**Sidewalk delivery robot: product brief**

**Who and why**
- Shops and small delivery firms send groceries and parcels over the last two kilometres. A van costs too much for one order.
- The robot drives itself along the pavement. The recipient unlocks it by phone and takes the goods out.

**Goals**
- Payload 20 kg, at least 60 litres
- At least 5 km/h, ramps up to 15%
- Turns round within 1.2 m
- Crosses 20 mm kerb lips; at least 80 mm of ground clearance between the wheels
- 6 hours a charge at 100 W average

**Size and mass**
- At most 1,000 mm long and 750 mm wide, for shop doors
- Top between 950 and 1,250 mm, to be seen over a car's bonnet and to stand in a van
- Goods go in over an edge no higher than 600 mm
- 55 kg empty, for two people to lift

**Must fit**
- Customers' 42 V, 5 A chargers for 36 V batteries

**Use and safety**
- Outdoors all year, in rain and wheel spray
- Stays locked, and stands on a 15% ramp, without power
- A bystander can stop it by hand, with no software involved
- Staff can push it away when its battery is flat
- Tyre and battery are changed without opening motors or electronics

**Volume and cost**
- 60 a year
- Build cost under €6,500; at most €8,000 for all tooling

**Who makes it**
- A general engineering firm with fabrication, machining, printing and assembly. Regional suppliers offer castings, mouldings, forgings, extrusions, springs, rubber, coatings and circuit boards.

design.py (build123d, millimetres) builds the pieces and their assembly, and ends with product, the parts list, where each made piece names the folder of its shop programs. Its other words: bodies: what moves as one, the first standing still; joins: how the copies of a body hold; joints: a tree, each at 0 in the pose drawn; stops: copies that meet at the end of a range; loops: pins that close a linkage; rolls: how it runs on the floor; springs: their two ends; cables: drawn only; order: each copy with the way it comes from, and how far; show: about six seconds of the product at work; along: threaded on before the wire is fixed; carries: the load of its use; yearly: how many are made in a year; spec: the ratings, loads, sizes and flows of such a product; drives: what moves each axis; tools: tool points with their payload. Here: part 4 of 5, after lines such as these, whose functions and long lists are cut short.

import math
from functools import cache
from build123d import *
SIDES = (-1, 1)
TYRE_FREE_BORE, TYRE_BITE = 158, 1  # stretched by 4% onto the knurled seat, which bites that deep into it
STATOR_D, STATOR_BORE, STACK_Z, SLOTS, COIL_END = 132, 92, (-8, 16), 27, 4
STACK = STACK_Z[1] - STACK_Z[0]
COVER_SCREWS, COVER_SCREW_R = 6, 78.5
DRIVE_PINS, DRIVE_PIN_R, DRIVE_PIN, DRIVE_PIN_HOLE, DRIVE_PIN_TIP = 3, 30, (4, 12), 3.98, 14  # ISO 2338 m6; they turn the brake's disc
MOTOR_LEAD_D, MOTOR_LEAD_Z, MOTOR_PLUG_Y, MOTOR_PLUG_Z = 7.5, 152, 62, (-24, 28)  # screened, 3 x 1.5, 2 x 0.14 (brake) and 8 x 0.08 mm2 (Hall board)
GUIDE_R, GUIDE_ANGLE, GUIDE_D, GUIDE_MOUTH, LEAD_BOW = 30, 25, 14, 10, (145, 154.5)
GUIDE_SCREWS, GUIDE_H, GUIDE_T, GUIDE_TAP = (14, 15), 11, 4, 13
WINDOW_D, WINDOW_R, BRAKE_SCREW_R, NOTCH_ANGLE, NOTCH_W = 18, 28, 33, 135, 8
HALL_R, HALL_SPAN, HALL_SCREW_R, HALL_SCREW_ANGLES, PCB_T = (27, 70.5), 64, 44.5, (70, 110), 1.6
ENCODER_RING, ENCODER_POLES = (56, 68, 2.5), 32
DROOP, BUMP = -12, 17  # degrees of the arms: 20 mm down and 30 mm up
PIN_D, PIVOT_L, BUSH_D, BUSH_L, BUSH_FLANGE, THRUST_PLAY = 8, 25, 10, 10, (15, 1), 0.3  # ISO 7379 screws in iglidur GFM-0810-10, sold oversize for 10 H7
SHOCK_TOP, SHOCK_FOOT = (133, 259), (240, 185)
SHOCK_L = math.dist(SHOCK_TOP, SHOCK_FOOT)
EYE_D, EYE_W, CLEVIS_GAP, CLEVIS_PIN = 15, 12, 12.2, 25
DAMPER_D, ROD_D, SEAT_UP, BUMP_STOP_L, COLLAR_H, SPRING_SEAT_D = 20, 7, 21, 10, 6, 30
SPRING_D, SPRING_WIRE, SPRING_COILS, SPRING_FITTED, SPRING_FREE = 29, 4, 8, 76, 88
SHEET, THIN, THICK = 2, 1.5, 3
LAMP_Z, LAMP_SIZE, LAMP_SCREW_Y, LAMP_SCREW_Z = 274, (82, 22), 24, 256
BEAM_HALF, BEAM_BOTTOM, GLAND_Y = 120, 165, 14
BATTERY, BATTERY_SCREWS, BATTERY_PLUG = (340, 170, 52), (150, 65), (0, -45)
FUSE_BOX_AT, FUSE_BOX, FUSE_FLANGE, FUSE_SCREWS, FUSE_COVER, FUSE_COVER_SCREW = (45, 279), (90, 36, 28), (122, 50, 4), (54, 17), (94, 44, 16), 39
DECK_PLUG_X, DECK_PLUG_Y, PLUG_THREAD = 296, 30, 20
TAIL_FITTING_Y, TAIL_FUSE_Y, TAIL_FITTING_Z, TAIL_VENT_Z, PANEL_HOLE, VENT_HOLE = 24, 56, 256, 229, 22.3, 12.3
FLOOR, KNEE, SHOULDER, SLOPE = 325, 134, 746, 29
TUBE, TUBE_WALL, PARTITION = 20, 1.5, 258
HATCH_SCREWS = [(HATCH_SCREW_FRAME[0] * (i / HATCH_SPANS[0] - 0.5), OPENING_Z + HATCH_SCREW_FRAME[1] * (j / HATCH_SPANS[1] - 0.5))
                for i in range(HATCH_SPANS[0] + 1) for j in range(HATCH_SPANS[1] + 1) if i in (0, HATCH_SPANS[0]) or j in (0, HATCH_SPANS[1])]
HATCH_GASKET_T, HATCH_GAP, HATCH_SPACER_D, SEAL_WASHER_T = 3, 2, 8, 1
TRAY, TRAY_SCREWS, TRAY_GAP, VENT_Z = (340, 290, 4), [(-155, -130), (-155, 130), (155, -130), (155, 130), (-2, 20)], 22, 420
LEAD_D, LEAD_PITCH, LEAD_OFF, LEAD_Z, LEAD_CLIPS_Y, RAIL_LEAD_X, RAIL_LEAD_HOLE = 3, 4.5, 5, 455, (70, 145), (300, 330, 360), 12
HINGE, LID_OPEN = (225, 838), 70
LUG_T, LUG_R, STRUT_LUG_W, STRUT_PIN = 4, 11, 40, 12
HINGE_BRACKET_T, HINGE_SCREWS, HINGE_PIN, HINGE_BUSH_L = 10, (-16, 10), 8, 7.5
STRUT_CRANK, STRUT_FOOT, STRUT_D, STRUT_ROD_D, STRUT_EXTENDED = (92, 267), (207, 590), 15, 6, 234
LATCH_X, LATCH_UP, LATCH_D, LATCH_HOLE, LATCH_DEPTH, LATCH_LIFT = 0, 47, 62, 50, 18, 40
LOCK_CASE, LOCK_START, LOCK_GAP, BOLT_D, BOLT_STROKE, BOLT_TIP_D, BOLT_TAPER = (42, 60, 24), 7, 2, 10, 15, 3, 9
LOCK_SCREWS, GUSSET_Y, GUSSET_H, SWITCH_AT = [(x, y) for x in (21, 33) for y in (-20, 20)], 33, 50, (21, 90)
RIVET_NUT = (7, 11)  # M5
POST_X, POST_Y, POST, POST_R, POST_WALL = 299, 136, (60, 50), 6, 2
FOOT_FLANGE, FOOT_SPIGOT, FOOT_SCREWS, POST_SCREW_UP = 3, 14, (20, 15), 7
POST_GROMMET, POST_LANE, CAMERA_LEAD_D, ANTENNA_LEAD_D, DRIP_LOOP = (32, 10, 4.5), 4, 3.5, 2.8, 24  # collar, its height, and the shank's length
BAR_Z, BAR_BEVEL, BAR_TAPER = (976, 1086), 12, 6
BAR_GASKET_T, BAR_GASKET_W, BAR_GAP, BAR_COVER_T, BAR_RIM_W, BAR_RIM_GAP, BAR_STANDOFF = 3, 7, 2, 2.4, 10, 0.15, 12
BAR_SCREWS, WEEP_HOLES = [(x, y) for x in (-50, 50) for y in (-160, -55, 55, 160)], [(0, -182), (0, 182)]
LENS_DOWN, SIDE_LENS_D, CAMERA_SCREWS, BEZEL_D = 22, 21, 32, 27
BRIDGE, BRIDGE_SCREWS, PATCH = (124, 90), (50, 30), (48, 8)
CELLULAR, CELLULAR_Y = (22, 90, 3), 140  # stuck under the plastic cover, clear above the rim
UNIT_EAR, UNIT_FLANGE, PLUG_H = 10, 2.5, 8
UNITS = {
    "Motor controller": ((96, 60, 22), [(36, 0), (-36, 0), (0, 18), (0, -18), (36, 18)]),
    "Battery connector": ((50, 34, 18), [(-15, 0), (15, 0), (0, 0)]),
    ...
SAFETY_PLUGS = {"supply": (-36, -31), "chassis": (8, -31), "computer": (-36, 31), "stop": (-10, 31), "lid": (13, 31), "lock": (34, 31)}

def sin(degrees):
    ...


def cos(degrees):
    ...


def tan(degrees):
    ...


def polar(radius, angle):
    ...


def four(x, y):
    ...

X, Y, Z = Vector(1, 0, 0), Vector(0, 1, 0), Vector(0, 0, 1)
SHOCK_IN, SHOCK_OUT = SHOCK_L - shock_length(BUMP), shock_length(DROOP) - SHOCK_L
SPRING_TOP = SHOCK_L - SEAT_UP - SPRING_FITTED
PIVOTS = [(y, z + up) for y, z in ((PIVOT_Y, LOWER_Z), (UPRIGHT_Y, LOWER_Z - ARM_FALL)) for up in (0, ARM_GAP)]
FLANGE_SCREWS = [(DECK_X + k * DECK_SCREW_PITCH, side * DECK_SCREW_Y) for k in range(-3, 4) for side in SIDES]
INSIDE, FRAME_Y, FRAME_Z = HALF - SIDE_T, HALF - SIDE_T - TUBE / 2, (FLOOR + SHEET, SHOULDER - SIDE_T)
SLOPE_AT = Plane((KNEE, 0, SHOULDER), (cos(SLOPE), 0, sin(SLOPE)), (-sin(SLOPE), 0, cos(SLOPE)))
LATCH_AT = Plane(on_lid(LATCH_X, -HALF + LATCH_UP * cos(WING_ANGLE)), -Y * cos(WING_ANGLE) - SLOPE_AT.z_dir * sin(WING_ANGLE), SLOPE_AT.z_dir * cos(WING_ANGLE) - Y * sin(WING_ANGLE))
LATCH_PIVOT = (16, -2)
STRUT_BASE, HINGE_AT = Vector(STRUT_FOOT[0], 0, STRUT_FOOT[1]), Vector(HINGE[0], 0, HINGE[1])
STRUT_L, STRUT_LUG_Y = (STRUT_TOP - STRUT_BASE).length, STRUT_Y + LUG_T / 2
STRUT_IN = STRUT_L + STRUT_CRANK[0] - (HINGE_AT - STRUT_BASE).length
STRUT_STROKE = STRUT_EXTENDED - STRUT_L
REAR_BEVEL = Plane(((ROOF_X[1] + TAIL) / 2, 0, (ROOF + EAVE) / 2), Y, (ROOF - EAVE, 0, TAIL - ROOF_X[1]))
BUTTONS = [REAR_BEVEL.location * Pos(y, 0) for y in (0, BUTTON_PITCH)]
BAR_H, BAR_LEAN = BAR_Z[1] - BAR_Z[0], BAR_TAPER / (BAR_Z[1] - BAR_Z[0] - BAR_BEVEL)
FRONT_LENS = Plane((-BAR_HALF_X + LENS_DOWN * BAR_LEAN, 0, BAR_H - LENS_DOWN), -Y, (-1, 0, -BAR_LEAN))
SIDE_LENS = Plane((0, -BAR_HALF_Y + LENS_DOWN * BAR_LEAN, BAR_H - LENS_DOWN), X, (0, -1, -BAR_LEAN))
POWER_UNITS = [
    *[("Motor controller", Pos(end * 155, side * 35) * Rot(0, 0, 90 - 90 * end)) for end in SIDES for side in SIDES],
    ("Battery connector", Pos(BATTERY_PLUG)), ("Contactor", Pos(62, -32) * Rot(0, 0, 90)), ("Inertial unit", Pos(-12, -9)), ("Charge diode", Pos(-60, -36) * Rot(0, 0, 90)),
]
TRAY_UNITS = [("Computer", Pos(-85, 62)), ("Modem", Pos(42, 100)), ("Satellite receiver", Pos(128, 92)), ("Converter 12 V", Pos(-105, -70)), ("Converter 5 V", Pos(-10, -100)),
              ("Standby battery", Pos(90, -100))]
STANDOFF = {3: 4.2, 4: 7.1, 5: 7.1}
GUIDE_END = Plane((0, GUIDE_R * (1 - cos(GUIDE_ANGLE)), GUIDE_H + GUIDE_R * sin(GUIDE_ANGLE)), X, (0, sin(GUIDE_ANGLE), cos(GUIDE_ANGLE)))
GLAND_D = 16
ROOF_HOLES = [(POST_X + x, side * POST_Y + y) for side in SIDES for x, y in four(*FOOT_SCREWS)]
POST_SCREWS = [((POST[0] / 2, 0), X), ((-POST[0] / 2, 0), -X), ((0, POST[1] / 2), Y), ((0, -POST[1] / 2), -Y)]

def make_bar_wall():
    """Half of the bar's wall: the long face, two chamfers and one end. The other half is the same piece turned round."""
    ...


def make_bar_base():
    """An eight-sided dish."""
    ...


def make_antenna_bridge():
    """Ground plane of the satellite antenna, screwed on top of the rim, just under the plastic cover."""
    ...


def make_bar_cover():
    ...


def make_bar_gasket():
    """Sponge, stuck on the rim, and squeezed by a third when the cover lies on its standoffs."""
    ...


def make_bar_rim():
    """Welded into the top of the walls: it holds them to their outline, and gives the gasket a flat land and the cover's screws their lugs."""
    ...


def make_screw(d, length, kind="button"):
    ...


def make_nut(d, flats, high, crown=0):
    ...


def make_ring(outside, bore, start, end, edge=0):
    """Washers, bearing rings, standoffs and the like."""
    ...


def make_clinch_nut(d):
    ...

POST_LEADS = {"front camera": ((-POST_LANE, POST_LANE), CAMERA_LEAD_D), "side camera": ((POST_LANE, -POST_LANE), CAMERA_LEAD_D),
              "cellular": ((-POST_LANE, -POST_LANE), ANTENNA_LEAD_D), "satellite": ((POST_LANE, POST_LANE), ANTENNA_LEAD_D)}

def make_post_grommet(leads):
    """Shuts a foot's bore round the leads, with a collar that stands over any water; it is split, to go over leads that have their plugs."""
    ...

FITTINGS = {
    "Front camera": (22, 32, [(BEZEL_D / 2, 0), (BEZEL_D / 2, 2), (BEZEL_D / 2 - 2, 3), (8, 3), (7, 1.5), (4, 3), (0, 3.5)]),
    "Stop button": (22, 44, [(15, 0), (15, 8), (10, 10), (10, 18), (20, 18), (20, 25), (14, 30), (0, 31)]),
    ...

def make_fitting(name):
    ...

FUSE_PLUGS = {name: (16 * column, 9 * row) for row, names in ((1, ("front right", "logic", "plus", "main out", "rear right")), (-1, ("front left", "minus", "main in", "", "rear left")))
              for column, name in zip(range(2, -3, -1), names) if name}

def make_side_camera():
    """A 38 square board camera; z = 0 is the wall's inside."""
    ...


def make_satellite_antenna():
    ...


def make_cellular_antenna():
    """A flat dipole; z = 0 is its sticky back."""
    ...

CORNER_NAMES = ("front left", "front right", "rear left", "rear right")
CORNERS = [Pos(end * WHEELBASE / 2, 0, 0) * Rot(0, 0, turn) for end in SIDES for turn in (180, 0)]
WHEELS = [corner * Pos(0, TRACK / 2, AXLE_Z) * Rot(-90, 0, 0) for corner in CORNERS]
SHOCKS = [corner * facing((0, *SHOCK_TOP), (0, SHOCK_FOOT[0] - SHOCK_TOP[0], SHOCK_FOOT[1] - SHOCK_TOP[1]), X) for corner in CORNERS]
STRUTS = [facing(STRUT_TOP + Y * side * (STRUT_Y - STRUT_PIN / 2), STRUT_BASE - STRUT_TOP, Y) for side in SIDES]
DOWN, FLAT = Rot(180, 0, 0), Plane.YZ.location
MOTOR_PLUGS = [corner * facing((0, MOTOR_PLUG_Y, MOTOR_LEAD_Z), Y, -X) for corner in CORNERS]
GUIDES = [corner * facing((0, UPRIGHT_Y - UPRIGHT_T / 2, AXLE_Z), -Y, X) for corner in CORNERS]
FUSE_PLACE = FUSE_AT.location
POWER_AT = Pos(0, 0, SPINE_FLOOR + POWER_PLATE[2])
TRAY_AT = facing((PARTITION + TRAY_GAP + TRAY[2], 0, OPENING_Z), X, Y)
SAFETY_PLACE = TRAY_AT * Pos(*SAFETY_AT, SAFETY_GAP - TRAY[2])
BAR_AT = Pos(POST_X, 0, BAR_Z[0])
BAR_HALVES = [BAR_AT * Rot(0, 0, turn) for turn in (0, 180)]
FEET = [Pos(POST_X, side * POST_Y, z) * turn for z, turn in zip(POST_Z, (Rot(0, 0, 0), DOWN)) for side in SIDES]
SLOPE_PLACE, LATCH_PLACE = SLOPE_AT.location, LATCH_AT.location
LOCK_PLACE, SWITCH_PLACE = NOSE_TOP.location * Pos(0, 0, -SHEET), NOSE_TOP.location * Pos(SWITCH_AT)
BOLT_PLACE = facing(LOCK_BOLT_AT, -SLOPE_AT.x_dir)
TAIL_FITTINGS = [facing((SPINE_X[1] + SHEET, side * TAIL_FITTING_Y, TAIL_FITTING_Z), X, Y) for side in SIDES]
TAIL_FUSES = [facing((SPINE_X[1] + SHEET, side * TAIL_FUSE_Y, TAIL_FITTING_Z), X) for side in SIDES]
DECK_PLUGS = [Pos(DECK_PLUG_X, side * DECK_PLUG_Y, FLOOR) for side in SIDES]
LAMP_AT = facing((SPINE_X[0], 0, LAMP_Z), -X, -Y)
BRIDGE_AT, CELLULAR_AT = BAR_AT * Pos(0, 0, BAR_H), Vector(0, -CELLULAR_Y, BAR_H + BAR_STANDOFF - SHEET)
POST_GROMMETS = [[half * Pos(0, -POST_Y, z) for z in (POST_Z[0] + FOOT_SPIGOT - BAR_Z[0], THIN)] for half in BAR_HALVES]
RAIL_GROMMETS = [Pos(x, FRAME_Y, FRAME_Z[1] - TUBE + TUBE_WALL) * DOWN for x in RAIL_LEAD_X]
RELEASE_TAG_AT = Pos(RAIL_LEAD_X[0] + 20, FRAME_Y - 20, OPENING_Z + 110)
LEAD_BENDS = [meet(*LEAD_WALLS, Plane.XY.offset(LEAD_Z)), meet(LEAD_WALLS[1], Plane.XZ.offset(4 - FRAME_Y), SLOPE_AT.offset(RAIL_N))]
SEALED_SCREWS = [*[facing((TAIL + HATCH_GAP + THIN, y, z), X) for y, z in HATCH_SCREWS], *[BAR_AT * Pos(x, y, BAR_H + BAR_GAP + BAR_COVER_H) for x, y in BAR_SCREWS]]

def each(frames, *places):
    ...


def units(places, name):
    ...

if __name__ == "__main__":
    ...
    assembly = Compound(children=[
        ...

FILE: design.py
        *[p * make_screw(5, 25) for p in each(FEET[2:], *[Pos(x, y, FOOT_SPIGOT) for x, y in four(*FOOT_SCREWS)])],  # Bar screw, thread lock
        *[Pos(x, y, BAR_Z[0] + THIN) * make_clinch_nut(5) for x, y in ROOF_HOLES],  # Bar nut
        BAR_AT * make_bar_base(),  # Bar base-1
        *[p * make_bar_wall() for p in BAR_HALVES],  # Bar wall
        *[p * make_post_grommet(4) for p in POST_GROMMETS[0]],  # Left post grommet
        *[p * make_post_grommet(3) for p in POST_GROMMETS[1]],  # Right post grommet
        BRIDGE_AT * make_antenna_bridge(),  # Antenna bridge-1
        *[BRIDGE_AT * Pos(x, y, THIN) * make_screw(4, 8) for x, y in four(*BRIDGE_SCREWS)],  # Bridge screw, thread lock
        *[BRIDGE_AT * Pos(x, y, -SHEET) * DOWN * make_clinch_nut(4) for x, y in four(*BRIDGE_SCREWS)],  # Bridge nut
        BRIDGE_AT * Pos(0, 0, THIN) * make_satellite_antenna(),  # Satellite antenna-1
        *[p * make_cellular_antenna() for p in each(BAR_HALVES, Pos(CELLULAR_AT))],  # Cellular antenna
        *[p * make_fitting("Front camera") for p in each(BAR_HALVES, FRONT_LENS.location)],  # Front camera
        *[p * make_nut(22, 27, 4) for p in each(BAR_HALVES, FRONT_LENS.location * Pos(0, 0, -THIN) * DOWN)],  # Camera nut
        *[p * make_side_camera() for p in each(BAR_HALVES, SIDE_LENS.location * Pos(0, 0, -THIN))],  # Side camera
        *[p * make_screw(3, 6) for p in each(BAR_HALVES, *[SIDE_LENS.location * Pos(p) for p in four(CAMERA_SCREWS / 2, CAMERA_SCREWS / 2)])],  # Camera screw
        BAR_AT * Pos(0, 0, BAR_H - SHEET) * make_bar_rim(),  # Bar rim-1
        *[BAR_AT * Pos(x, y, BAR_H - SHEET) * make_ring(STANDOFF[4], 4, 0, BAR_STANDOFF) for x, y in BAR_SCREWS],  # Cover standoff
        BAR_AT * Pos(0, 0, BAR_H) * make_bar_gasket(),  # Bar gasket-1
        BAR_AT * Pos(0, 0, BAR_H + BAR_GAP) * make_bar_cover(),  # Bar cover-1
        *[p * Pos(0, 0, SEAL_WASHER_T) * make_screw(4, 10) for p in SEALED_SCREWS[len(HATCH_SCREWS):]],  # Bar cover screw
    ])


# ---------------------------------------------------------------- pieces

WHITE, BLACK = "white paint", "black paint"
SHEET_ALLOY, BAR_ALLOY, TUBE_ALLOY, STEEL = "aluminium 5052-H32", "aluminium 6061-T6", "aluminium 6063-T6", "mild steel S235"


def made(material, finish, *names):
    return {name: {"folder": name.lower().replace(" ", "_"), "material": material, "finish": finish} for name in names}


def standard(size, *names, **more):
    return {name: {"bought": size, **more} for name in names}


def bought(what, material, finish, grams, *threads):
    return {"bought": what, "material": material, "finish": finish, "grams": grams, **({"threads": list(threads)} if threads else {})}


def thread(male, d, pitch, start, end, at=(0, 0)):
    return {"male": male, "d": d, "pitch": pitch, "from": [*at, start], "to": [*at, end]}


def fitting(name, what, finish, grams, pitch=1):
    d, length, _ = FITTINGS[name]
    return {name: bought(what, "PA6", finish, grams, thread(True, d, pitch, 0, -min(length, 14)))}


def panel_nut(d, pitch, high=4):
    return bought(f"panel lock nut M{d} x {pitch}", "PA6", "black plastic", 3, thread(False, d, pitch, 0, high))


# Air gap: 2 pi x 66.25^2 x 24 = 0.66 N m for each kPa of shear, so 10 N m is 15 kPa and 25 N m is 38 kPa. Laden, a turn on the spot
# asks 14 N m a wheel at a friction of 0.8, and 18 at 1.0, for a few seconds.
STATOR, BRAKE = f"frameless hub motor stator {STATOR_D} x {STACK}, {SLOTS} slots, 36 V 350 W, wound for 1.7 N m/A", "spring-applied brake 8 N m, 12 V 9 W, with suppressor diode"
DAMPER, STRUT = f"oil damper, {SHOCK_L:.0f} between eyes, with bump stop", f"gas strut 6/15, stroke 80, {STRUT_EXTENDED} extended, 80 N, eye ends"
LATCH = "sealed flush pull latch for a 50 cut-out, closed cup, O-rings on the spindle, sprung shut"
LOCK = "motor bolt lock 12 V 0.4 A, 60 N, tapered bolt 10, stroke 15, with driver, position switch and release cord"
FUSES = "sealed panel fuse box with cover, two-pole bus 60 A, MIDI fuse 40 A 58 V and four blade fuses 15 A 58 V"
A4 = {"material": "stainless steel 316", "finish": "blackened stainless steel"}  # for screws in the wheels' spray
PIECES = {
    **made(STEEL, BLACK, "Spine", "Nose plate", "Tail plate", "End strap", "Axle beam", "Plug bracket", "Box rail"),
    **made(SHEET_ALLOY, BLACK, "Battery tray", "Deck"),
    **made(SHEET_ALLOY, "aluminium", "Power plate", "Computer tray", "Antenna bridge", "Left rib", "Right rib", "Front rib"),
    **made(BAR_ALLOY, BLACK, "Tower cheek", "Lower arm", "Upper arm", "Upright", "Pivot bar", "Hub shell", "Hub cover", "Rim ring"),
    **made(BAR_ALLOY, "aluminium", "Stator carrier", "Hinge bracket"),
    **made(BAR_ALLOY, "blackened aluminium", "Spring collar"),
    **made("spring steel", BLACK, "Spring"),
    **made("acetal (POM)", "black plastic", "Shock spacer"),
    **made("alloy steel 42CrMo4", "zinc steel", "Axle"),
    **made("stainless steel 304", "stainless steel", "Axle sleeve", "Gooseneck", "Keeper", "Striker", "Tower shim"),
    **made("FR4", "green", "Hall board", "Safety board"),
    **made("ASA", "white plastic", "Wheel disc", "Bar cover"),
    **made("PA12", "grey plastic", "Disc clip"),
    **made("PA12", "black plastic", "Lead guide"),
    **made(TUBE_ALLOY, WHITE, "Floor rail", "Cross tube", "Frame pillar", "Front stub", "Top rail", "Slope rail", "Post"),
    **made(SHEET_ALLOY, WHITE, "Body floor", "Left side", "Right side", "Nose", "Roof cap", "Roof plate", "Gutter", "Partition", "Rear wall", "Hatch",
           "Lid", "Lock gusset", "Strut bracket", "Bar base", "Bar wall", "Bar rim"),
    **made(BAR_ALLOY, WHITE, "Post foot"),
    **made("foam", "dark grey foam", "Liner floor", "Liner side", "Liner back", "Liner front", "Liner corner", "Liner packer", "Lid liner"),
    **made("foam", "black foam", "Hatch gasket", "Socket gasket", "Deck gasket"),
    **made("foam", "light grey foam", "Bar gasket"),
    **standard("ISO7380 M3x6", "Camera screw", finish="blackened steel"),
    **standard("ISO7380 M3x6", "Hall board screw, thread lock"),
    **standard("ISO7380 M3x8", "Board screw, thread lock"),
    **standard("ISO7380 M3x8", "Lamp screw", finish="blackened steel"),
    **standard("ISO7380 M4x8", "Power unit screw, thread lock", "Tray unit screw, thread lock", "Lock screw, thread lock", "Bridge screw, thread lock"),
    **standard("ISO7380 M4x10", "Hatch screw", "Post screw, thread lock", "Bar cover screw", finish="stainless steel"),
    **standard("ISO7380 M4x12", "Cover screw, thread lock", **A4),
    **standard("ISO10642 M3x12", "Deck screw, thread lock", finish="stainless steel"),
    **standard("ISO10642 M4x12", "Rim screw, locking patch", finish="stainless steel"),
    **standard("ISO10642 M4x16", "Hinge bracket screw, thread lock", finish="stainless steel"),
    **standard("ISO7380 M4x16", "Brake screw, thread lock"),
    **standard("ISO2338 4x12", "Drive pin"),
    **standard("ISO7380 M4x10", "Fuse box screw, thread lock", **A4),
    **standard("ISO7380 M4x25", "Fuse cover screw", "Guide screw, thread lock", **A4),
    **standard("ISO7380 M5x8", "Box screw, thread lock", "Power plate screw, thread lock", **A4),
    **standard("ISO7380 M5x8", "Striker screw, thread lock", finish="stainless steel"),
    **standard("ISO7380 M5x10", "Battery screw, locking patch", **A4),
    **standard("ISO7380 M5x10", "Gooseneck screw, thread lock", finish="stainless steel"),
    **standard("ISO7380 M5x12", "Tray screw, thread lock", "Keeper screw, thread lock"),
    **standard("ISO7380 M5x25", "Roof screw, thread lock", "Bar screw, thread lock", finish="stainless steel"),
    **standard("ISO4762 M8x14", "Beam screw, thread lock", **A4),
    **standard("ISO4026 M8x16", "Axle set screw, thread lock", **A4),
    **standard("ISO7040 M6", "Body nut"),
    **standard("ISO7040 M8", "Shock nut", **A4),
    **standard("ISO4032 M6", "Strut nut, thread lock"),
    **standard("ISO4035 M14x1.5", "Axle nut, thread lock"),  # with this fine pitch it is sold as ISO 8675
    **standard("ISO7089 M6", "Body washer"),
    **standard("ISO7089 M8", "Shock washer", **A4),
    **standard("CLINCH M3", "Deck nut"),
    **standard("CLINCH M4", "Hatch nut", "Fuse box nut", "Bridge nut"),
    **standard("CLINCH M5", "Box nut", "Rest nut", "Gooseneck nut", "Striker nut", "Roof nut", "Bar nut"),
    **standard("STANDOFF M4x12", "Cover standoff"),
    **standard("STUD M6x55", "Body stud", finish="stainless steel"),
    **standard("STANDOFF M3x10", "Board standoff"),
    **standard("STANDOFF M5x22", "Tray standoff"),
    **standard("BEARING 6202", "Bearing inner ring", "Bearing outer ring"),
    **standard("ORING 144x1.5", "Cover O-ring"),
    **standard("GLAND M16", "Gland", finish="black plastic"),
    **{name: bought(f"shoulder screw ISO 7379 8 x {length}, M6, stainless A4", *A4.values(), round(7 + 0.4 * length), thread(True, 6, 1, 0, -11))
       for name, length in (("Inner pivot screw, thread lock", PIVOT_L), ("Outer pivot screw, thread lock", PIVOT_L), ("Strut screw", STRUT_PIN), ("Hinge screw, thread lock", HINGE_PIN),
                            ("Shock foot screw, thread lock", CLEVIS_PIN))},
    # A drop from a kerb that puts 4.3 kN into the damper bends this pin with 720 MPa
    "Shock top screw": bought("shoulder screw ISO 7379 10 x 80, M8, hardened stainless 1100 MPa", "stainless steel 420", A4["finish"], 63, thread(True, 8, 1.25, 0, -13)),
    "Boss patch": bought("self-adhesive aluminium sealing patch 32", "aluminium 1050-H14", "aluminium", 1),
    **{name: bought("flanged polymer bush 8 x 10 x 10", "acetal (POM)", "dark grey plastic", 0.6) for name in ("Lower bush", "Upper bush")},
    "Hinge bush": bought("flanged polymer bush 8 x 10 x 7.5", "acetal (POM)", "dark grey plastic", 0.5),
    "Circlip": {**bought("circlip DIN 471 20 x 1.2", "spring steel", "blackened steel", 1.3), "flexible": True},
    "Lead potting": bought("polyurethane potting resin", "TPU", "black rubber", 0.5),
    "Rivet nut": bought("countersunk blind rivet nut M5", STEEL, "zinc steel", 1.6, thread(False, 5, 0.8, 0, -RIVET_NUT[1])),
    "Deck spacer": bought("spacer 12 x 6.4 x 4", "stainless steel 304", "stainless steel", 2.6),
    "Deck screw spacer": bought("spacer 6 x 3.2 x 4", "stainless steel 304", "stainless steel", 0.6),
    "Spine drain": bought("duckbill drain valve for a 12 hole", "rubber EPDM", "black rubber", 1),
    "Hatch spacer": bought("spacer 8 x 4.3 x 2", "stainless steel 304", "stainless steel", 0.6),
    "Sealing washer": bought("bonded sealing washer M4, stainless with an EPDM lip", "stainless steel 304", "stainless steel", 0.4),
    "Key": bought("parallel key DIN 6885 A 6 x 6 x 14", "steel C45", "steel", 3.6),
    "Lip seal": bought("shaft seal 20 x 30 x 5 NBR", "rubber NBR", "black rubber", 4),
    "Tyre": bought(f"airless ribbed scooter tyre 10 x 2.7, free bore {TYRE_FREE_BORE}, a stretch fit on a 6.5 inch rim", "rubber NR", "black rubber", 1100),
    "Stator": bought(STATOR, "electrical steel M400-50A", "steel", 795),
    "Winding": bought(STATOR, "copper", "copper", 360),
    "Rotor": bought("frameless hub motor rotor 144 x 30, 30 magnets", STEEL, "nickel", 525),
    "Encoder ring": bought(f"encoder magnet ring 68 x 56 on a steel carrier, {ENCODER_POLES} poles", "stainless steel 430", "black rubber", 16),
    "Brake": bought(BRAKE, STEEL, "zinc steel", 480, *[thread(False, 4, 0.7, 0, 9, polar(BRAKE_SCREW_R, a)) for a in (30, 150, 270)]),
    "Brake disc": bought(BRAKE, "bakelite", "brown plastic", 30),
    "Damper body": bought(DAMPER, BAR_ALLOY, "blackened aluminium", 60, thread(True, DAMPER_D, 1, 14, 44)),
    "Damper rod": bought(DAMPER, "steel C45", "chrome", 45),
    "Bump stop": bought(DAMPER, "rubber NBR", "black rubber", 2),
    "Strut tube": bought(STRUT, STEEL, BLACK, 85),
    "Strut rod": bought(STRUT, "steel C45", "chrome", 50),
    "Latch cup": bought(LATCH, "PA6-GF30", "black plastic", 22, thread(True, LATCH_HOLE, 2, 0, -12)),
    "Latch ring": bought(LATCH, "PA6-GF30", "dark grey plastic", 8),
    "Latch O-ring": bought(LATCH, "rubber EPDM", "black rubber", 0.01),
    "Latch nut": bought("clamp ring M50 x 2", "PA6-GF30", "black plastic", 5, thread(False, LATCH_HOLE, 2, -THIN - 5, -THIN)),
    "Lock case": bought(LOCK, STEEL, "zinc steel", 180, *[thread(False, 4, 0.7, 0, -8, p) for p in LOCK_SCREWS]),
    "Lock bolt": bought(LOCK, "stainless steel 430", "stainless steel", 23),
    "Release tag": bought("pull knob for a release cord", "PA6", "red plastic", 2),
    "Lid seal": bought("self-adhesive EPDM sponge bulb seal 12, 0.04 N/mm at a third, vulcanised into a ring", "rubber EPDM", "light grey rubber", 70),
    "Lead clip": bought("self-adhesive clip for three leads of 3", "PA6", "black plastic", 1),
    "Lid rest": bought("nylon buffer 10 with stud M5", "PA6", "black plastic", 0.9, thread(True, 5, 0.8, 0, -8)),
    "Battery": bought("sealed lithium battery pack 36 V 20 Ah (720 Wh), IP67, with protection board and thermistor", "ABS V0", "dark blue plastic", 4600,
                      *[thread(False, 5, 0.8, 0, 10, p) for p in four(*BATTERY_SCREWS)]),
    "Motor controller": bought("field-oriented motor controller 36 V 20 A with CAN, Hall and encoder inputs", BAR_ALLOY, "aluminium", 190),
    "Battery connector": bought("floating blind-mate battery connector 50 A, with charge contacts", "PA6 V0", "black plastic", 40),
    "Motor plug": bought("sealed hybrid bulkhead socket M16 and plug, 3 x 20 A and 10 signal contacts", "PA6", "black plastic", 18, thread(True, GLAND_D, 1.5, 0, -9)),
    "Fuse box": bought(FUSES, "PA6 V0", "black plastic", 170, *[thread(False, 4, 0.7, FUSE_FLANGE[2], FUSE_FLANGE[2] - 11, (side * FUSE_COVER_SCREW, 0)) for side in SIDES]),
    "Fuse cover": bought(FUSES, "PA6 V0", "black plastic", 25),
    "Contactor": bought("contactor 48 V 80 A, coil 12 V, with precharge resistor", "PA6 V0", "black plastic", 190),
    "Charge diode": bought("blocking diode module 60 V 10 A with fuse 8 A", "PA6 V0", "black plastic", 25),
    "Standby battery": bought("LiFePO4 standby battery 12.8 V 1.5 Ah in a metal case, with charger, fuse, protection board and thermistor", BAR_ALLOY, "dark blue paint", 260),
    "Inertial unit": bought("inertial measuring unit 12 V, CAN", BAR_ALLOY, "orange paint", 30),
    "Computer": bought("fanless computer 12 V 25 W with four camera inputs", BAR_ALLOY, "dark grey paint", 750),
    "Modem": bought("cellular modem 12 V 4 W", BAR_ALLOY, "blue paint", 130),
    "Satellite receiver": bought("RTK satellite receiver 5 V 1 W", BAR_ALLOY, "red paint", 55),
    "Converter 12 V": bought("DC converter 36 V to 12 V 120 W", "aluminium A380", "aluminium", 270),
    "Converter 5 V": bought("DC converter 12 V to 5 V 25 W", "aluminium A380", "aluminium", 70),
    "Lamp": bought("LED marker lamp 12 V 2 W", "PC", "#8fd8c0 plastic", 45, *[thread(False, 3, 0.5, 0, -8, (s * LAMP_SCREW_Y, LAMP_SCREW_Z - LAMP_Z)) for s in SIDES]),
    "Side camera": bought("board camera 38 x 38 with M12 lens, 5 V", "ABS", "black plastic", 35,
                          *[thread(False, 3, 0.5, 0, -7, p) for p in four(CAMERA_SCREWS / 2, CAMERA_SCREWS / 2)]),
    "Satellite antenna": bought("adhesive low-profile GNSS patch antenna", "ABS", "black plastic", 35),
    "Cellular antenna": bought("adhesive flat LTE dipole antenna, for plastic surfaces", "ABS", "black plastic", 10),
    "Grommet": bought("grommet for a 12 hole and a lead of 3", "rubber EPDM", "black rubber", 1),
    **{f"{side} post grommet": bought(f"split push-in sealing grommet for a 25 bore and {leads} leads", "rubber EPDM", "black rubber", 9) for side, leads in (("Left", 4), ("Right", 3))},
    **fitting("Front camera", "panel camera M22, 5 V", "black plastic", 35),
    **fitting("Stop button", "emergency stop button 22 mm, three closed contacts", "red plastic", 55),
    **fitting("Brake release key switch", "sealed key switch 22 mm, spring return, key free only at rest, three changeover contacts 5 A", "black plastic", 70),
    **fitting("Lid switch", "inductive proximity switch M8 12 V, non-flush, range 6 on all metals", "black plastic", 12),
    **fitting("Isolator", "battery isolator switch 48 V 100 A", "red plastic", 90),
    **fitting("Charge socket", "charge socket 42 V 5 A with cap", "black plastic", 30),
    **fitting("Deck connector", "keyed circular connector M20, socket and plug, 2 poles 20 A", "black plastic", 45, 1.5),
    **fitting("Signal connector", "keyed circular connector M20, socket and plug, 12 poles 5 A", "black plastic", 45, 1.5),
    **fitting("Branch fuse", "sealed panel fuse holder with fuse 6.3 x 32, 8 A 80 V DC", "black plastic", 12),
    **fitting("Drain", "flush drain M20", "white plastic", 4, 1.5),
    "Drain cap": bought("drain cap M20 with flap valve", "PA6", "white plastic", 14, thread(False, PLUG_THREAD, 1.5, 0, 13)),
    **fitting("Vent", "membrane vent M12", "light grey plastic", 3, 1.5),
    "Panel nut": panel_nut(22, 1), "Camera nut": panel_nut(22, 1), "Connector nut": panel_nut(PLUG_THREAD, 1.5),
    "Switch nut": panel_nut(8, 1), "Fuse nut": panel_nut(12, 1), "Vent nut": panel_nut(12, 1.5), "Gland nut": panel_nut(GLAND_D, 1.5, 5), "Plug nut": panel_nut(GLAND_D, 1.5, 5),
}
PIECES["Spring collar"]["threads"] = [thread(False, DAMPER_D, 1, 0, COLLAR_H)]

# ---------------------------------------------------------------- bodies, joins and joints


def copies(name, *numbers):
    return [f"{name}-{n}" for n in numbers]


def every(name, count, first=1, step=1):
    return copies(name, *range(first, count + 1, step))


def share(k, name, count=1):
    """The copies of a piece that belong to corner, side or foot k."""
    return every(name, (k + 1) * count, k * count + 1)


def shares(k, counts):
    return [copy for name, count in counts.items() for copy in share(k, name, count)]


def joined(how, *pairs):
    return [[a, b, how] for first, others in pairs for a in [first] for b in ([others] if isinstance(others, str) else others)]


def point(place, *at):
    return (place * Pos(*at)).position


def way(place, *direction):
    return point(place, *direction) - place.position


def hinge(name, on, moves, at, axis, **more):
    return {"name": name, "type": "hinge", "on": on, "moves": moves, "at": at, "axis": axis, **more}


def slide(name, on, moves, place, span):
    return {"name": name, "type": "slide", "on": on, "moves": moves, "at": place.position, "axis": way(place, 0, 0, 1), "range": span}


BODIES, JOINS, JOINTS, LOOPS, STOPS, SPRINGS, DRIVES = {"chassis": []}, [], [], [], [], [], []
for k, (name, corner, wheel, shock) in enumerate(zip(CORNER_NAMES, CORNERS, WHEELS, SHOCKS)):
    n, axis = k + 1, way(corner, 1, 0, 0)
    lower, upper, upright, rim, damper, rod = (f"{name} {part}" for part in ("lower arm", "upper arm", "upright", "wheel", "damper", "damper rod"))
    BODIES[lower] = shares(k, {"Lower arm": 1, "Lower bush": 4})
    BODIES[upper] = shares(k, {"Upper arm": 1, "Upper bush": 4})
    BODIES[upright] = shares(k, {"Upright": 1, "Outer pivot screw, thread lock": 4, "Shock foot screw, thread lock": 1, "Axle": 1,
                                 "Axle nut, thread lock": 1, "Axle set screw, thread lock": 1, "Axle sleeve": 1, "Key": 1, "Circlip": 1, "Lead potting": 1,
                                 "Stator carrier": 1, "Stator": 1, "Winding": 1, "Hall board": 1, "Hall board screw, thread lock": 2, "Bearing inner ring": 2,
                                 "Brake": 1, "Brake screw, thread lock": 3, "Lead guide": 1, "Guide screw, thread lock": 2})
    BODIES[rim] = shares(k, {"Hub shell": 1, "Rotor": 1, "Hub cover": 1, "Cover O-ring": 1, "Lip seal": 1, "Encoder ring": 1, "Cover screw, thread lock": COVER_SCREWS,
                             "Drive pin": DRIVE_PINS, "Brake disc": 1, "Bearing outer ring": 2, "Tyre": 1, "Rim ring": 1, "Rim screw, locking patch": COVER_SCREWS,
                             "Boss patch": 1, "Wheel disc": 1, "Disc clip": 1})
    BODIES[damper] = shares(k, {"Damper body": 1, "Spring collar": 2})
    BODIES[rod] = shares(k, {"Damper rod": 1, "Bump stop": 1})
    JOINS += joined("press", (f"Lower arm-{n}", share(k, "Lower bush", 4)), (f"Upper arm-{n}", share(k, "Upper bush", 4)),
                    (f"Axle-{n}", f"Stator carrier-{n}"), (f"Stator carrier-{n}", f"Stator-{n}"),
                    (f"Hub cover-{n}", [f"Bearing outer ring-{2 * n - 1}", f"Lip seal-{n}"]), (f"Hub shell-{n}", [f"Bearing outer ring-{2 * n}", f"Tyre-{n}", *share(k, "Drive pin", DRIVE_PINS)]))
    JOINS += joined("press", *[(cheek, share(k, "Pivot bar", 2)) for cheek in share(k // 2, "Tower cheek", 2)])
    JOINS += joined("weld", (f"Axle beam-{k // 2 + 1}", f"Plug bracket-{n}"))
    JOINS += joined("glue", (f"Hub shell-{n}", [f"Rotor-{n}", f"Boss patch-{n}"]), (f"Hub cover-{n}", f"Encoder ring-{n}"), (f"Wheel disc-{n}", f"Disc clip-{n}"), (f"Axle-{n}", f"Lead potting-{n}"))
    JOINS += joined("snap", (f"Disc clip-{n}", f"Hub shell-{n}"), (f"Circlip-{n}", f"Axle-{n}"))
    JOINTS += [
        hinge(f"{name} suspension", "chassis", lower, point(corner, 0, *PIVOTS[0]), axis, range=[DROOP, BUMP], holds_by="load"),
        hinge(upper, "chassis", upper, point(corner, 0, *PIVOTS[1]), axis),
        hinge(upright, lower, upright, point(corner, 0, *PIVOTS[2]), axis),
        hinge(rim, upright, rim, wheel.position, -Y),
        hinge(damper, "chassis", damper, shock.position, axis),
        slide(rod, damper, rod, shock, [-SHOCK_IN, SHOCK_OUT])]
    LOOPS += [{"between": [upper, upright], "at": point(corner, 0, *PIVOTS[3]), "axis": axis}, {"between": [rod, upright], "at": point(corner, 0, *SHOCK_FOOT), "axis": axis}]
    STOPS += [{"joint": f"{name} suspension", "at": DROOP, "between": [f"Damper rod-{n}", f"Damper body-{n}"]},
              {"joint": f"{name} suspension", "at": BUMP, "between": [f"Bump stop-{n}", f"Damper body-{n}"]}]
    SPRINGS.append({"copy": f"Spring-{n}", "from": [damper, point(shock, 0, 0, SPRING_TOP)], "to": [rod, point(shock, 0, 0, SPRING_TOP + SPRING_FITTED)]})
    DRIVES.append({"joint": rim, "by": [f"Stator-{n}", f"Rotor-{n}"], "rated": 10, "peak": 25, "speed": 750, "brake": True})

RIBS = ["Left rib-1", "Right rib-1", "Front rib-1"]
BODIES["lid"] = ["Lid-1", *RIBS, "Lid liner-1", "Latch cup-1", "Latch nut-1", *every("Gooseneck", 2), *every("Gooseneck screw, thread lock", 4),
                 *every("Gooseneck nut", 4), *every("Hinge bush", 2), *every("Strut screw", 2), *every("Strut nut, thread lock", 2),
                 "Striker-1", *every("Striker screw, thread lock", 2), *every("Striker nut", 2), *every("Latch O-ring", 2)]
BODIES["latch ring"], BODIES["lock bolt"] = ["Latch ring-1"], ["Lock bolt-1"]
# The latch's own spring brings its ring back
JOINTS += [slide("lock", "chassis", "lock bolt", BOLT_PLACE, [0, BOLT_STROKE]),
           hinge("latch", "lid", "latch ring", point(LATCH_PLACE, LATCH_PIVOT[0], 0, LATCH_PIVOT[1]), LATCH_AT.y_dir, range=[0, LATCH_LIFT], holds_by="hand"),
           hinge("lid", "chassis", "lid", HINGE_AT, Y, range=[0, LID_OPEN], after={"lock": BOLT_STROKE, "latch": LATCH_LIFT}, holds_by=["Strut tube-1", "Strut rod-1"])]
DRIVES.append({"joint": "lock", "by": ["Lock case-1", "Lock bolt-1"], "rated": 60, "peak": 100, "speed": 25})
STOPS += [{"joint": "lid", "at": 0, "between": ["Lid-1", "Lid rest-1"]}, {"joint": "lid", "at": LID_OPEN, "between": ["Gooseneck-1", "Hinge screw, thread lock-3"]}]
for k, (name, strut) in enumerate(zip(("left", "right"), STRUTS)):
    BODIES[f"{name} strut"], BODIES[f"{name} strut rod"] = share(k, "Strut tube"), share(k, "Strut rod")
    JOINTS += [hinge(f"{name} strut", "lid", f"{name} strut", strut.position, Y), slide(f"{name} strut rod", f"{name} strut", f"{name} strut rod", strut, [-STRUT_IN, STRUT_STROKE])]
    LOOPS.append({"between": [f"{name} strut rod", "chassis"], "at": point(strut, 0, 0, STRUT_L), "axis": Y})

# The chassis is MIG welded; frame, shell and camera bar are TIG welded in jigs. Every outside seam of the shell is welded full length and dressed.
JOINS += joined("weld", ("Spine-1", ["Nose plate-1", "Tail plate-1", *every("End strap", 2), *every("Axle beam", 2), *every("Box rail", 2)]),
                ("Nose plate-1", "End strap-1"), ("Tail plate-1", "End strap-2"))
for k, side in enumerate(("Left side-1", "Right side-1")):
    n = k + 1
    JOINS += joined("weld", (f"Floor rail-{n}", [*copies("Cross tube", 1, 2), *copies("Frame pillar", n, n + 2), f"Front stub-{n}", "Body floor-1"]),
                    (f"Top rail-{n}", [*copies("Cross tube", 3, 4), *copies("Frame pillar", n, n + 2), f"Slope rail-{n}"]), (f"Slope rail-{n}", f"Front stub-{n}"),
                    (side, [f"Frame pillar-{n}", f"Front stub-{n}", "Body floor-1", "Roof cap-1", "Nose-1", "Rear wall-1", "Gutter-1"]),
                    (f"Frame pillar-{n}", ["Partition-1", "Cross tube-5"]), (f"Frame pillar-{n + 2}", "Rear wall-1"),
                    ("Cross tube-5", f"Strut bracket-{n}"), ("Nose-1", f"Lock gusset-{n}"), (f"Bar wall-{n}", ["Bar base-1", "Bar rim-1"]))
    JOINS += joined("glue", ("Liner floor-1", [f"Liner side-{n}", f"Liner corner-{n}"]), *[(packer, ["Nose-1", "Liner front-1"]) for packer in share(k, "Liner packer", 2)], (side, "Lid seal-1"))
    JOINS += joined("glue", (f"Post foot-{n}", "Roof plate-1"), (f"Post foot-{n + 2}", "Bar base-1"), (f"Post-{n}", copies("Post foot", n, n + 2)), (f"Side camera-{n}", f"Bar wall-{n}"))
    JOINS += joined("press", (f"Box rail-{n}", every("Box nut", 10, n, 2)), (f"Gooseneck-{n}", f"Hinge bush-{n}"), (RIBS[k], every("Gooseneck nut", 4, n, 2)))
JOINS += joined("press", ("Slope rail-1", every("Rivet nut", 2)))
JOINS += joined("weld", ("Body floor-1", ["Nose-1", "Rear wall-1", "Partition-1"]), ("Roof cap-1", ["Gutter-1", "Rear wall-1"]), ("Partition-1", "Cross tube-5"),
                ("Bar wall-1", "Bar wall-2"))
JOINS += joined("press", ("Spine-1", [*every("Deck nut", len(FLANGE_SCREWS)), *every("Fuse box nut", 4), *every("Spine drain", 4)]))
JOINS += joined("press", ("Body floor-1", every("Body stud", 6)), ("Rear wall-1", every("Hatch nut", len(HATCH_SCREWS))), ("Nose-1", every("Rest nut", 2)), ("Partition-1", every("Tray standoff", len(TRAY_SCREWS))),
                ("Computer tray-1", every("Board standoff", 4)), ("Roof cap-1", every("Roof nut", 8)), ("Bar base-1", every("Bar nut", 8)), ("Bar rim-1", every("Cover standoff", 8) + every("Bridge nut", 4)),
                ("Front rib-1", every("Striker nut", 2)), ("Top rail-2", every("Grommet", 3)),
                *[(f"Post foot-{k + 2 * n - 1}", f"{side} post grommet-{n}") for k, side in enumerate(("Left", "Right")) for n in (1, 2)])
JOINS += joined("glue", ("Lid-1", [*RIBS, "Lid liner-1"]), ("Lid seal-1", ["Gutter-1", "Nose-1"]), ("Nose-1", every("Lead clip", 3)), ("Roof cap-1", "Roof plate-1"), ("Body floor-1", "Liner floor-1"),
                ("Partition-1", "Liner back-1"), ("Battery-1", "Socket gasket-1"), ("Rear wall-1", "Hatch gasket-1"), ("Bar rim-1", "Bar gasket-1"),
                ("Antenna bridge-1", "Satellite antenna-1"), ("Bar cover-1", every("Cellular antenna", 2)))
JOINS += joined("glue", ("Lamp-1", "Nose plate-1"), ("Latch cup-1", "Lid-1"))  # beds of sealant round the windows, as under the post feet


# ---------------------------------------------------------------- cables


def cable(d, *corners, finish="black rubber", bodies=("chassis",)):
    """A cable along straight runs, with bends of a little over three diameters. bodies: what each corner is tied to, the last for the rest."""
    corners, on = [Vector(p) for p in corners], lambda k: bodies[min(k, len(bodies) - 1)]
    runs = [(b - a).normalized() for a, b in zip(corners, corners[1:])]
    through = [[on(0), corners[0], runs[0]]]
    for k, (before, after) in enumerate(zip(runs, runs[1:]), 1):
        back = max(3.1 * d * tan(before.get_angle(after) / 2), 2)
        through += [[on(k), corners[k] - before * back, before], [on(k), corners[k] + after * back, after]]
    return {"d": d, "finish": finish, "through": [*through, [on(len(runs)), corners[-1], runs[-1]]]}


def plug(name, k, copy=0):
    frame, places = (POWER_AT, POWER_UNITS) if units(POWER_UNITS, name) else (TRAY_AT, TRAY_UNITS)
    (_, _, height), plugs = UNITS[name]
    return point(frame * units(places, name)[copy], *plugs[k], height + PLUG_H)


def fuse_plug(name):
    return point(FUSE_PLACE, *FUSE_PLUGS[name], -FUSE_BOX[2] - PLUG_H)


def board_plug(name):
    return point(SAFETY_PLACE, *SAFETY_PLUGS[name], PCB_T)


def at_z(p, z):
    return Vector(p.X, p.Y, z)


def at_x(p, x):
    return Vector(x, p.Y, p.Z)


def over(d, a, b, z, finish="black rubber"):
    """Between two upright plugs in the spine."""
    return cable(d, a, at_z(a, z), at_z(b, z), b, finish=finish)


def across(d, a, b, x, finish="black rubber"):
    """Between two plugs on the computer tray."""
    return cable(d, a, at_x(a, x), at_x(b, x), b, finish=finish)


def from_fuses(d, name, y, end, finish="black rubber"):
    """Out of the fuse box as far as y, and down into an upright plug."""
    start = fuse_plug(name)
    return cable(d, start, (start.X, y, start.Z), at_z(end, start.Z), end, finish=finish)


def to_tail(d, start, end, z, finish):
    return cable(d, start, at_z(start, z), (end.X - 45, end.Y, z), end - X * 45, end, finish=finish)


def along_tail(d, a, b):
    """Between two fittings on the tail plate."""
    return across(d, a, b, min(a.X, b.X) - 14, RED)


def from_deck(d, start, end):
    return cable(d, start, at_z(start, 386), (372, start.Y, 386), at_x(end, 372), end)


def down_the_post(lead, half, corners, end, x):
    """From the camera bar down a post, and by a drip loop into a plug on the computer tray."""
    (lane_x, lane_y), d = POST_LEADS[lead]
    top, low, z = point(BAR_HALVES[half], lane_x, lane_y - POST_Y, corners[-1][2]), end.Z - DRIP_LOOP, 790 + 10 * list(POST_LEADS).index(lead)
    return cable(d, *[point(BAR_HALVES[half], *p) for p in corners], top, at_z(top, z), (x + DRIP_LOOP, end.Y, z - 40), (x + DRIP_LOOP, end.Y, low), (x, end.Y, low), at_x(end, x), end)


def through_the_rail(k, first, last):
    """Lead k, counted from below: through the clips behind the liner, up the right slope rail and top rail, and out by its grommet."""
    up, lane, hole = (k - 1) * LEAD_PITCH, FRAME_Y + (k - 1) * LEAD_PITCH, RAIL_GROMMETS[(1, 0, 2)[k]].position
    level, (corner, mouth) = FRAME_Z[1] - TUBE_WALL - LEAD_D, (bend + Z * up for bend in LEAD_BENDS)
    corners = [corner, mouth, mouth + SLOPE_AT.x_dir * 60, (KNEE + 2, lane, level), *([(hole.X - 25, lane, level)] if up else []), at_z(hole, level), at_z(hole, hole.Z - 22)]
    return cable(LEAD_D, *first[:-1], (corner.X, first[-1], corner.Z), *corners, *last)


# Supply rails
#   36 V drives: battery connector, 40 A fuse, isolator, contactor, bus; 6 mm2. From there a 15 A fuse and 2.5 mm2 to each of four controllers,
#     which draw 11 A at most, and put 6 A (10 N m) to 15 A (25 N m) into their motors.
#     The bus and these five fuses are in the fuse box, whose cover is on the outside of the spine, between the right wheels.
#   36 V logic, 4 A: plus from the isolator, ahead of the contactor, through the left 8 A fuse; minus from the bus; by the left deck connector to the 12 V converter.
#   42 V charge, 5 A: plus from the socket through the right 8 A fuse and the fused blocking diode beside the battery connector, minus direct.
#     The diode keeps the socket and the long lead dead unless a charger is plugged in.
#   12 V, 10 A: computer, modem, safety board (4 A with its loads), standby battery (0.3 A) and the 5 V converter. 5 V, 5 A: satellite receiver; the cameras draw from the computer's ports.
# Drivers and inputs
#   Each motor, its Hall latches and its encoder: its own controller, by one hybrid lead through the axle, which also carries the brake.
#   Contactor coil, brakes, lamp and lock: outputs of the safety board. The brakes are drawn in with 3 A for 0.2 s, and then held by pulses at half that. Lid switch: its input.
#   CAN and 12 V run from the board through the controllers and the inertial unit; the front right controller terminates the bus.
#   Stop button: one closed contact feeds the contactor coil and the other the brakes, so it cuts the drives and sets the brakes without any software.
#   Brake release key switch: while the service key is held turned, two contacts take the brakes off the board and put them on the standby battery (3 A, half an hour),
#     and the third opens the contactor's coil. So a switched-off or flat robot is pushed away by hand, and brakes again when the key is let go.
#     The standby battery reaches the key switch only through the stop button's third closed contact, so the stop overrides the key.
#   Lock: it has its own motor driver on 12 V, which the board's output commands. Without power it stays locked; its release cord ends behind the hatch.
# Leads of several cores, with the plus and the minus of their load, are drawn as one cable
RED, YELLOW = "red rubber", "yellow rubber"
PHASE_PITCH, JACKET_END = 2.3, -28  # between the three phase wires in a hub, and where the lead's jacket ends in the axle
ISOLATOR_AT, CHARGER_AT = (point(p, 0, 0, -FITTINGS[name][1]) for p, name in zip(TAIL_FITTINGS, ("Isolator", "Charge socket")))
LOGIC_FUSE, CHARGE_FUSE = (point(p, 0, 0, -FITTINGS["Branch fuse"][1]) for p in TAIL_FUSES)
POWER_UNDER, SIGNAL_UNDER = (point(p, 0, 0, -FITTINGS["Deck connector"][1]) for p in DECK_PLUGS)
POWER_OVER, SIGNAL_OVER = (point(p, 0, 0, 42) for p in DECK_PLUGS)
STOP_AT, RELEASE_AT = (point(p, 0, 0, -FITTINGS[name][1]) for p, name in zip(BUTTONS, ("Stop button", "Brake release key switch")))
LAMP_BACK, CHARGE_MINUS = point(LAMP_AT, 0, 0, -14), plug("Battery connector", 2) + X * 2
CABLES = [
    from_fuses(5, "main in", 5, plug("Battery connector", 1), RED),
    from_fuses(5, "minus", 15, plug("Battery connector", 0)),
    cable(5, fuse_plug("main out"), fuse_plug("main out") - Y * 36, (200, -6, 296), (240, -24, 296), at_x(ISOLATOR_AT - Z * 5, 240), ISOLATOR_AT - Z * 5, finish=RED),
    to_tail(5, plug("Contactor", 1), ISOLATOR_AT + Z * 5, 306, RED),
    cable(5, fuse_plug("plus"), fuse_plug("plus") - Y * 20, (45, -6, 302), at_z(plug("Contactor", 0), 302), plug("Contactor", 0), finish=RED),
    along_tail(3, ISOLATOR_AT - Y * 5 + Z * 5, LOGIC_FUSE - Z * 2.5),
    cable(3, LOGIC_FUSE + Z * 2.5, at_x(LOGIC_FUSE + Z * 2.5, 288), (288, -TAIL_FUSE_Y, 288), at_z(POWER_UNDER - Y * 4, 288), POWER_UNDER - Y * 4, finish=RED),
    cable(3, POWER_UNDER + Y * 4, at_z(POWER_UNDER + Y * 4, 294), (270, 8, 294), (200, 8, 311), (29, 8, 311), fuse_plug("logic") - Y * 14, fuse_plug("logic")),
    along_tail(3, CHARGER_AT + Y * 4 - Z * 4, CHARGE_FUSE - Z * 2.5),
    over(3, plug("Battery connector", 2) - X * 2, plug("Charge diode", 0), 280, RED),
    to_tail(3, plug("Charge diode", 1), CHARGE_FUSE + Z * 2.5, 307, RED),
    cable(3, CHARGE_MINUS, at_z(CHARGE_MINUS, 283), (100, -62, 283), (260, TAIL_FITTING_Y, 283), at_x(CHARGER_AT, 260), CHARGER_AT),
    *[from_fuses(5, name, y, plug("Motor controller", 1, k)) for k, (name, y) in enumerate(zip(CORNER_NAMES, (22, 20, 22, 12)))],
    *[cable(2.5, SIGNAL_UNDER + offset, at_z(SIGNAL_UNDER + offset, z), at_z(end, z), end, finish=YELLOW) for offset, z, end in (
        (Y * 5, 294, plug("Motor controller", 2, 3)), (X * -4, 288, plug("Contactor", 2)), (X * 4, 278, plug("Motor controller", 4, 3)), (Y * -5, 290, plug("Motor controller", 4, 2)))],
    cable(2.5, SIGNAL_UNDER, at_z(SIGNAL_UNDER, 298), (230, 64, 303), (-320, 64, 303), LAMP_BACK + X * 20, LAMP_BACK, finish=YELLOW),
    *[over(2.5, a, b, 266, YELLOW) for a, b in ((plug("Motor controller", 3, 3), plug("Motor controller", 2, 2)), (plug("Motor controller", 3, 0), plug("Motor controller", 2, 1)))],
    *[over(2.5, plug("Motor controller", 4, rear) + X * 3, plug("Motor controller", 4, rear - 2), 314, YELLOW) for rear in (2, 3)],
    over(2.5, plug("Motor controller", 3, 2), plug("Inertial unit", 1), 285, YELLOW),
    over(2.5, plug("Inertial unit", 0), plug("Motor controller", 2, 0), 278, YELLOW),
    from_deck(4, POWER_OVER, plug("Converter 12 V", 0)),
    from_deck(5, SIGNAL_OVER, board_plug("chassis")),
    across(4, plug("Converter 12 V", 1), plug("Computer", 7), 354, RED),
    across(3, plug("Converter 12 V", 2), plug("Modem", 3), 360, RED),
    across(3, plug("Converter 12 V", 3), board_plug("supply"), 340, RED),
    across(3, plug("Converter 12 V", 4), plug("Converter 5 V", 0), 336, RED),
    across(3, plug("Converter 5 V", 1), plug("Satellite receiver", 2), 346, RED),
    across(4, plug("Computer", 4), plug("Modem", 2), 352, "blue rubber"),
    across(3, plug("Computer", 5), plug("Satellite receiver", 1), 350),
    across(3, plug("Computer", 6), board_plug("computer"), 349),
    cable(4, STOP_AT, STOP_AT - REAR_BEVEL.z_dir * 20, at_x(board_plug("stop"), 376), board_plug("stop"), finish=YELLOW),
    across(3, plug("Converter 12 V", 5), plug("Standby battery", 0), 348, RED),
    *[cable(3, start, start - REAR_BEVEL.z_dir * 12, (x, start.Y, 740), at_x(end, x), end, finish=finish) for start, x, end, finish in (
        (STOP_AT - Y * 7, 398, plug("Standby battery", 1), RED), (RELEASE_AT, 404, board_plug("chassis") + Y * 8, YELLOW), (RELEASE_AT + Y * 6, 380, board_plug("stop") + Y * 4, YELLOW))],
    cable(3, STOP_AT + Y * 7, *[p - REAR_BEVEL.z_dir * 14 for p in (STOP_AT + Y * 7, RELEASE_AT - Y * 6)], RELEASE_AT - Y * 6, finish=RED),
]
for k, (name, corner, wheel) in enumerate(zip(CORNER_NAMES, CORNERS, WHEELS)):
    start, gland, upright, guide = plug("Motor controller", 0, k), point(corner, 0, GLAND_Y, MOTOR_LEAD_Z), f"{name} upright", GUIDES[k] * GUIDE_END.location
    CABLES.append(cable(MOTOR_LEAD_D, start, at_z(start, 277), ((start.X + gland.X) / 2, gland.Y / 2, 277), at_z(gland, 277), gland, point(MOTOR_PLUGS[k], 0, 0, MOTOR_PLUG_Z[1])))
    CABLES[-1]["through"] += [[f"{name} lower arm", point(corner, 0, *LEAD_BOW), way(corner, 0, cos(6), -sin(6))], [upright, guide.position, way(guide, 0, 0, -1)],
                              *[[upright, at, way(wheel, 0, 0, 1)] for at in (point(GUIDES[k], 0, 0, GUIDE_H), point(wheel, 0, 0, JACKET_END))]]
    for phase, finish in ((-1, YELLOW), (0, "green rubber"), (1, "blue rubber")):
        notch, x = wheel * Rot(0, 0, NOTCH_ANGLE) * Pos(0, phase * PHASE_PITCH, -13.6), -phase * PHASE_PITCH
        CABLES.append(cable(2, point(wheel, x, -1, JACKET_END), point(wheel, x, -1, -14.2), point(wheel, x, 17 - phase, -14.2), point(notch, 31 - phase, 0, 0), point(notch, 52.5, 0, 0),
                            finish=finish, bodies=(upright,)))
    CABLES.append(cable(2.5, point(wheel, 0, 1.5, JACKET_END), point(wheel, 0, 1.5, -17), point(wheel, 0, 19, -17), point(wheel, 0, HALL_R[0], -14), bodies=(upright,)))
    CABLES.append(cable(2, point(wheel, 2, 24, -14), point(wheel, 2, WINDOW_R, 0), finish=RED, bodies=(upright,)))
LOCK_LEAD, RELEASE_CORD = ([point(LOCK_PLACE, LOCK_START + 6, y, -LOCK_CASE[2] - down) for down in (0, 9)] for y in (-15, 15))
SWITCH_LEAD = [point(SWITCH_PLACE, 0, y, 4 - FITTINGS["Lid switch"][1]) for y in (4, 16)]
CABLES += [
    through_the_rail(0, [*LOCK_LEAD, -10], [(392, 200, 670), at_x(board_plug("lock"), 392), board_plug("lock")]),
    through_the_rail(1, [*RELEASE_CORD, 20], [RELEASE_TAG_AT.position + Z * 20, RELEASE_TAG_AT.position]),
    through_the_rail(2, [*SWITCH_LEAD, 110], [(400, 190, 670), at_x(board_plug("lid"), 400), board_plug("lid")]),
    down_the_post("satellite", 0, [(0, 0, BAR_H + THIN - 6), (0, 0, 64), (POST_LANE, -80, 64)], plug("Satellite receiver", 0), 330)]
for k in range(2):
    back, under = tuple(FRONT_LENS.from_local_coords((0, 0, -FITTINGS["Front camera"][1]))), tuple(SIDE_LENS.from_local_coords((0, -19, -THIN - 9)))
    CABLES += [down_the_post("front camera", k, [back, (-13, 0, back[2] + 1), (-13, -36, 56), (-13, -108, 56)], plug("Computer", 2 * k), 348),
               down_the_post("side camera", k, [under, (0, under[1] + 2, 36), (14, -182, 36)], plug("Computer", 2 * k + 1), 348),
               down_the_post("cellular", k, [CELLULAR_AT - Z * 2 * CELLULAR[2], (0, -CELLULAR_Y, 90), (-30, -CELLULAR_Y, 70), (-30, -CELLULAR_Y, 45)], plug("Modem", k), 332)]


# ---------------------------------------------------------------- order of assembly


def put(what, direction=None, travel=30, **more):
    step = {"put": [what] if isinstance(what, str) else what, **more}
    return {**step, "from": direction, "travel": travel} if direction is not None else step


def group(name, *steps):
    return {"group": name, "steps": list(steps)}


def both_sides(name, count, travel, first=1, inward=False):
    """Copies that alternate between the left and the right side."""
    return [put(every(name, count, first + k, 2), Y * (-side if inward else side), travel) for k, side in enumerate(SIDES)]


def motor_steps(k):
    """Each bearing is pressed into its own housing by the outer ring, and then slides onto the axle; the shell is led on over a mandrel.
    The drive pins go in last, from outside, when the shell has been turned until the brake disc's holes show under its own."""
    n, out, low = k + 1, way(WHEELS[k], 0, 0, 1), way(WHEELS[k], 0, 1, 0)
    inner, outer = [copies("Bearing inner ring", j) + copies("Bearing outer ring", j) for j in (2 * n - 1, 2 * n)]
    return [
        group(f"shell {n}", put(f"Hub shell-{n}"), put(outer, -out, 60), put(f"Rotor-{n}", -out, 45)),
        group(f"cover {n}", put(f"Hub cover-{n}"), put(inner, out, 15), put(f"Encoder ring-{n}", out, 15), put(f"Cover O-ring-{n}", out, 15), put(f"Lip seal-{n}", -out, 15)),
        group(f"motor {n}", put(f"Axle-{n}"), put(f"Key-{n}", low, 15), put(f"Stator carrier-{n}", out, 55), put(f"Circlip-{n}", out, 25),
              put([f"Stator-{n}", f"Winding-{n}"], out, 50), put(f"Hall board-{n}", -out, 60), put(share(k, "Hall board screw, thread lock", 2), -out, 12),
              put([f"Brake-{n}", f"Brake disc-{n}"], out, 40), put(share(k, "Brake screw, thread lock", 3), -out, 20), put(f"Lead potting-{n}", in_place="poured"),
              put(f"@shell {n}", out, 60), put(f"@cover {n}", -out, 60), put(share(k, "Cover screw, thread lock", COVER_SCREWS), -out, 15),
              put([*share(k, "Drive pin", DRIVE_PINS), f"Boss patch-{n}"], out, 15), put(f"Tyre-{n}", out, 70), put(f"Rim ring-{n}", out, 15),
              put(share(k, "Rim screw, locking patch", COVER_SCREWS), out, 15), put(f"Axle sleeve-{n}", -out, 45), put(f"Upright-{n}", -out, 40),
              put(f"Axle set screw, thread lock-{n}", low, 25), put(f"Axle nut, thread lock-{n}", -out, 15),
              put(f"Lead guide-{n}", -out, 20), put(share(k, "Guide screw, thread lock", 2), -out, 28))]


def tower_steps(axle):
    """The pressed frame goes up into the beam with 2 to spare; it is centred, packed with shims and screwed tight."""
    first, second = share(axle, "Tower cheek", 2)
    return [group(f"towers {axle + 1}", put(first), put(share(axle, "Pivot bar", 4), X, 15), put(second, X, 15)), put(f"@towers {axle + 1}", -Z, 160),
            put(share(axle, "Tower shim", 4), -Z, 50)]


def corner_steps(k):
    n, out, fore, down = k + 1, way(CORNERS[k], 0, 1, 0), way(CORNERS[k], 1, 0, 0), way(SHOCKS[k], 0, 0, 1)

    def pairs(name, count, travel, inward=False):
        names, half = share(k, name, count), count // 2
        return [put(part, fore * (-side if inward else side), travel) for side, part in zip(SIDES, (names[:half], names[half:]))]
    return [
        *pairs("Beam screw, thread lock", 4, 20),
        *[step for kind in ("Lower", "Upper") for step in (
            group(f"{kind} arm {n}", put(f"{kind} arm-{n}"), *pairs(f"{kind} bush", 4, 12, inward=True)), put(f"@{kind} arm {n}", out, 40))],
        *pairs("Inner pivot screw, thread lock", 4, 40), *motor_steps(k), put(f"@motor {n}", out, 60),
        *pairs("Outer pivot screw, thread lock", 4, 40),
        group(f"shock {n}", put([f"Damper body-{n}", f"Damper rod-{n}", f"Bump stop-{n}"]), put(f"Spring-{n}", -down, 120),
              *[put(collar, -down, 45) for collar in share(k, "Spring collar", 2)]),
        put(f"@shock {n}", Z, 40), put(f"Shock foot screw, thread lock-{n}", -fore, 40), put(share(k, "Shock spacer", 2), Z, 30),
        put(f"Shock top screw-{n}", -fore, 95), put(f"Shock washer-{n}", fore, 15), put(f"Shock nut-{n}", fore, 15)]


def post_screws(*feet):
    return [put(name, way(FEET[k], *direction), 14) for k in feet for name, (_, direction) in zip(share(k, "Post screw, thread lock", 4), POST_SCREWS)]


def bar_steps():
    steps = [put("Bar base-1"), put(every("Bar nut", 8), Z, 8), put("Bar wall-1", -X), put("Bar wall-2", X),
             group("bar rim", put("Bar rim-1"), put(every("Cover standoff", 8) + every("Bridge nut", 4), -Z, 15)), put("@bar rim", Z)]
    for k, half in enumerate(BAR_HALVES):
        front, side = way(half * FRONT_LENS.location, 0, 0, 1), way(half * SIDE_LENS.location, 0, 0, 1)
        steps += [put(f"Side camera-{k + 1}", path=[side * -15, Z * 70]), put(share(k, "Camera screw", 4), side, 10), put(f"Front camera-{k + 1}", front, 40), put(f"Camera nut-{k + 1}", -front, 34)]
    return [*steps, put(copies("Post foot", 3, 4), -Z), put(every("Bar screw, thread lock", 8), -Z, 30), put(["Left post grommet-2", "Right post grommet-2"], Z, 120),
            put("Antenna bridge-1", Z, 15), put(every("Bridge screw, thread lock", 4), Z, 12), put("Satellite antenna-1", Z, 15), put(every("Post", 2), -Z), *post_screws(2, 3),
            put("Bar gasket-1", Z, 15), group("bar cover", put("Bar cover-1"), put(every("Cellular antenna", 2), -Z, 15)), put("@bar cover", Z),
            put(every("Sealing washer", len(SEALED_SCREWS), len(HATCH_SCREWS) + 1), Z, 8), put(every("Bar cover screw", 8), Z, 14)]


def hinge_steps(k):
    """Built on the bench, and screwed up under the roof from above."""
    n, out = k + 1, Y * SIDES[k]
    return [group(f"gooseneck {n}", put(f"Gooseneck-{n}"), put(f"Hinge bush-{n}", out, 10)),
            group(f"hinge {n}", put(f"Hinge bracket-{n}"), put(f"@gooseneck {n}", -out, 15), put(every("Hinge screw, thread lock", 4, n, 2), -out, 25)),
            put(f"@hinge {n}", -Z, 30), put(share(k, "Hinge bracket screw, thread lock", 2), Z, 20)]


SLOPE_UP = SLOPE_AT.z_dir
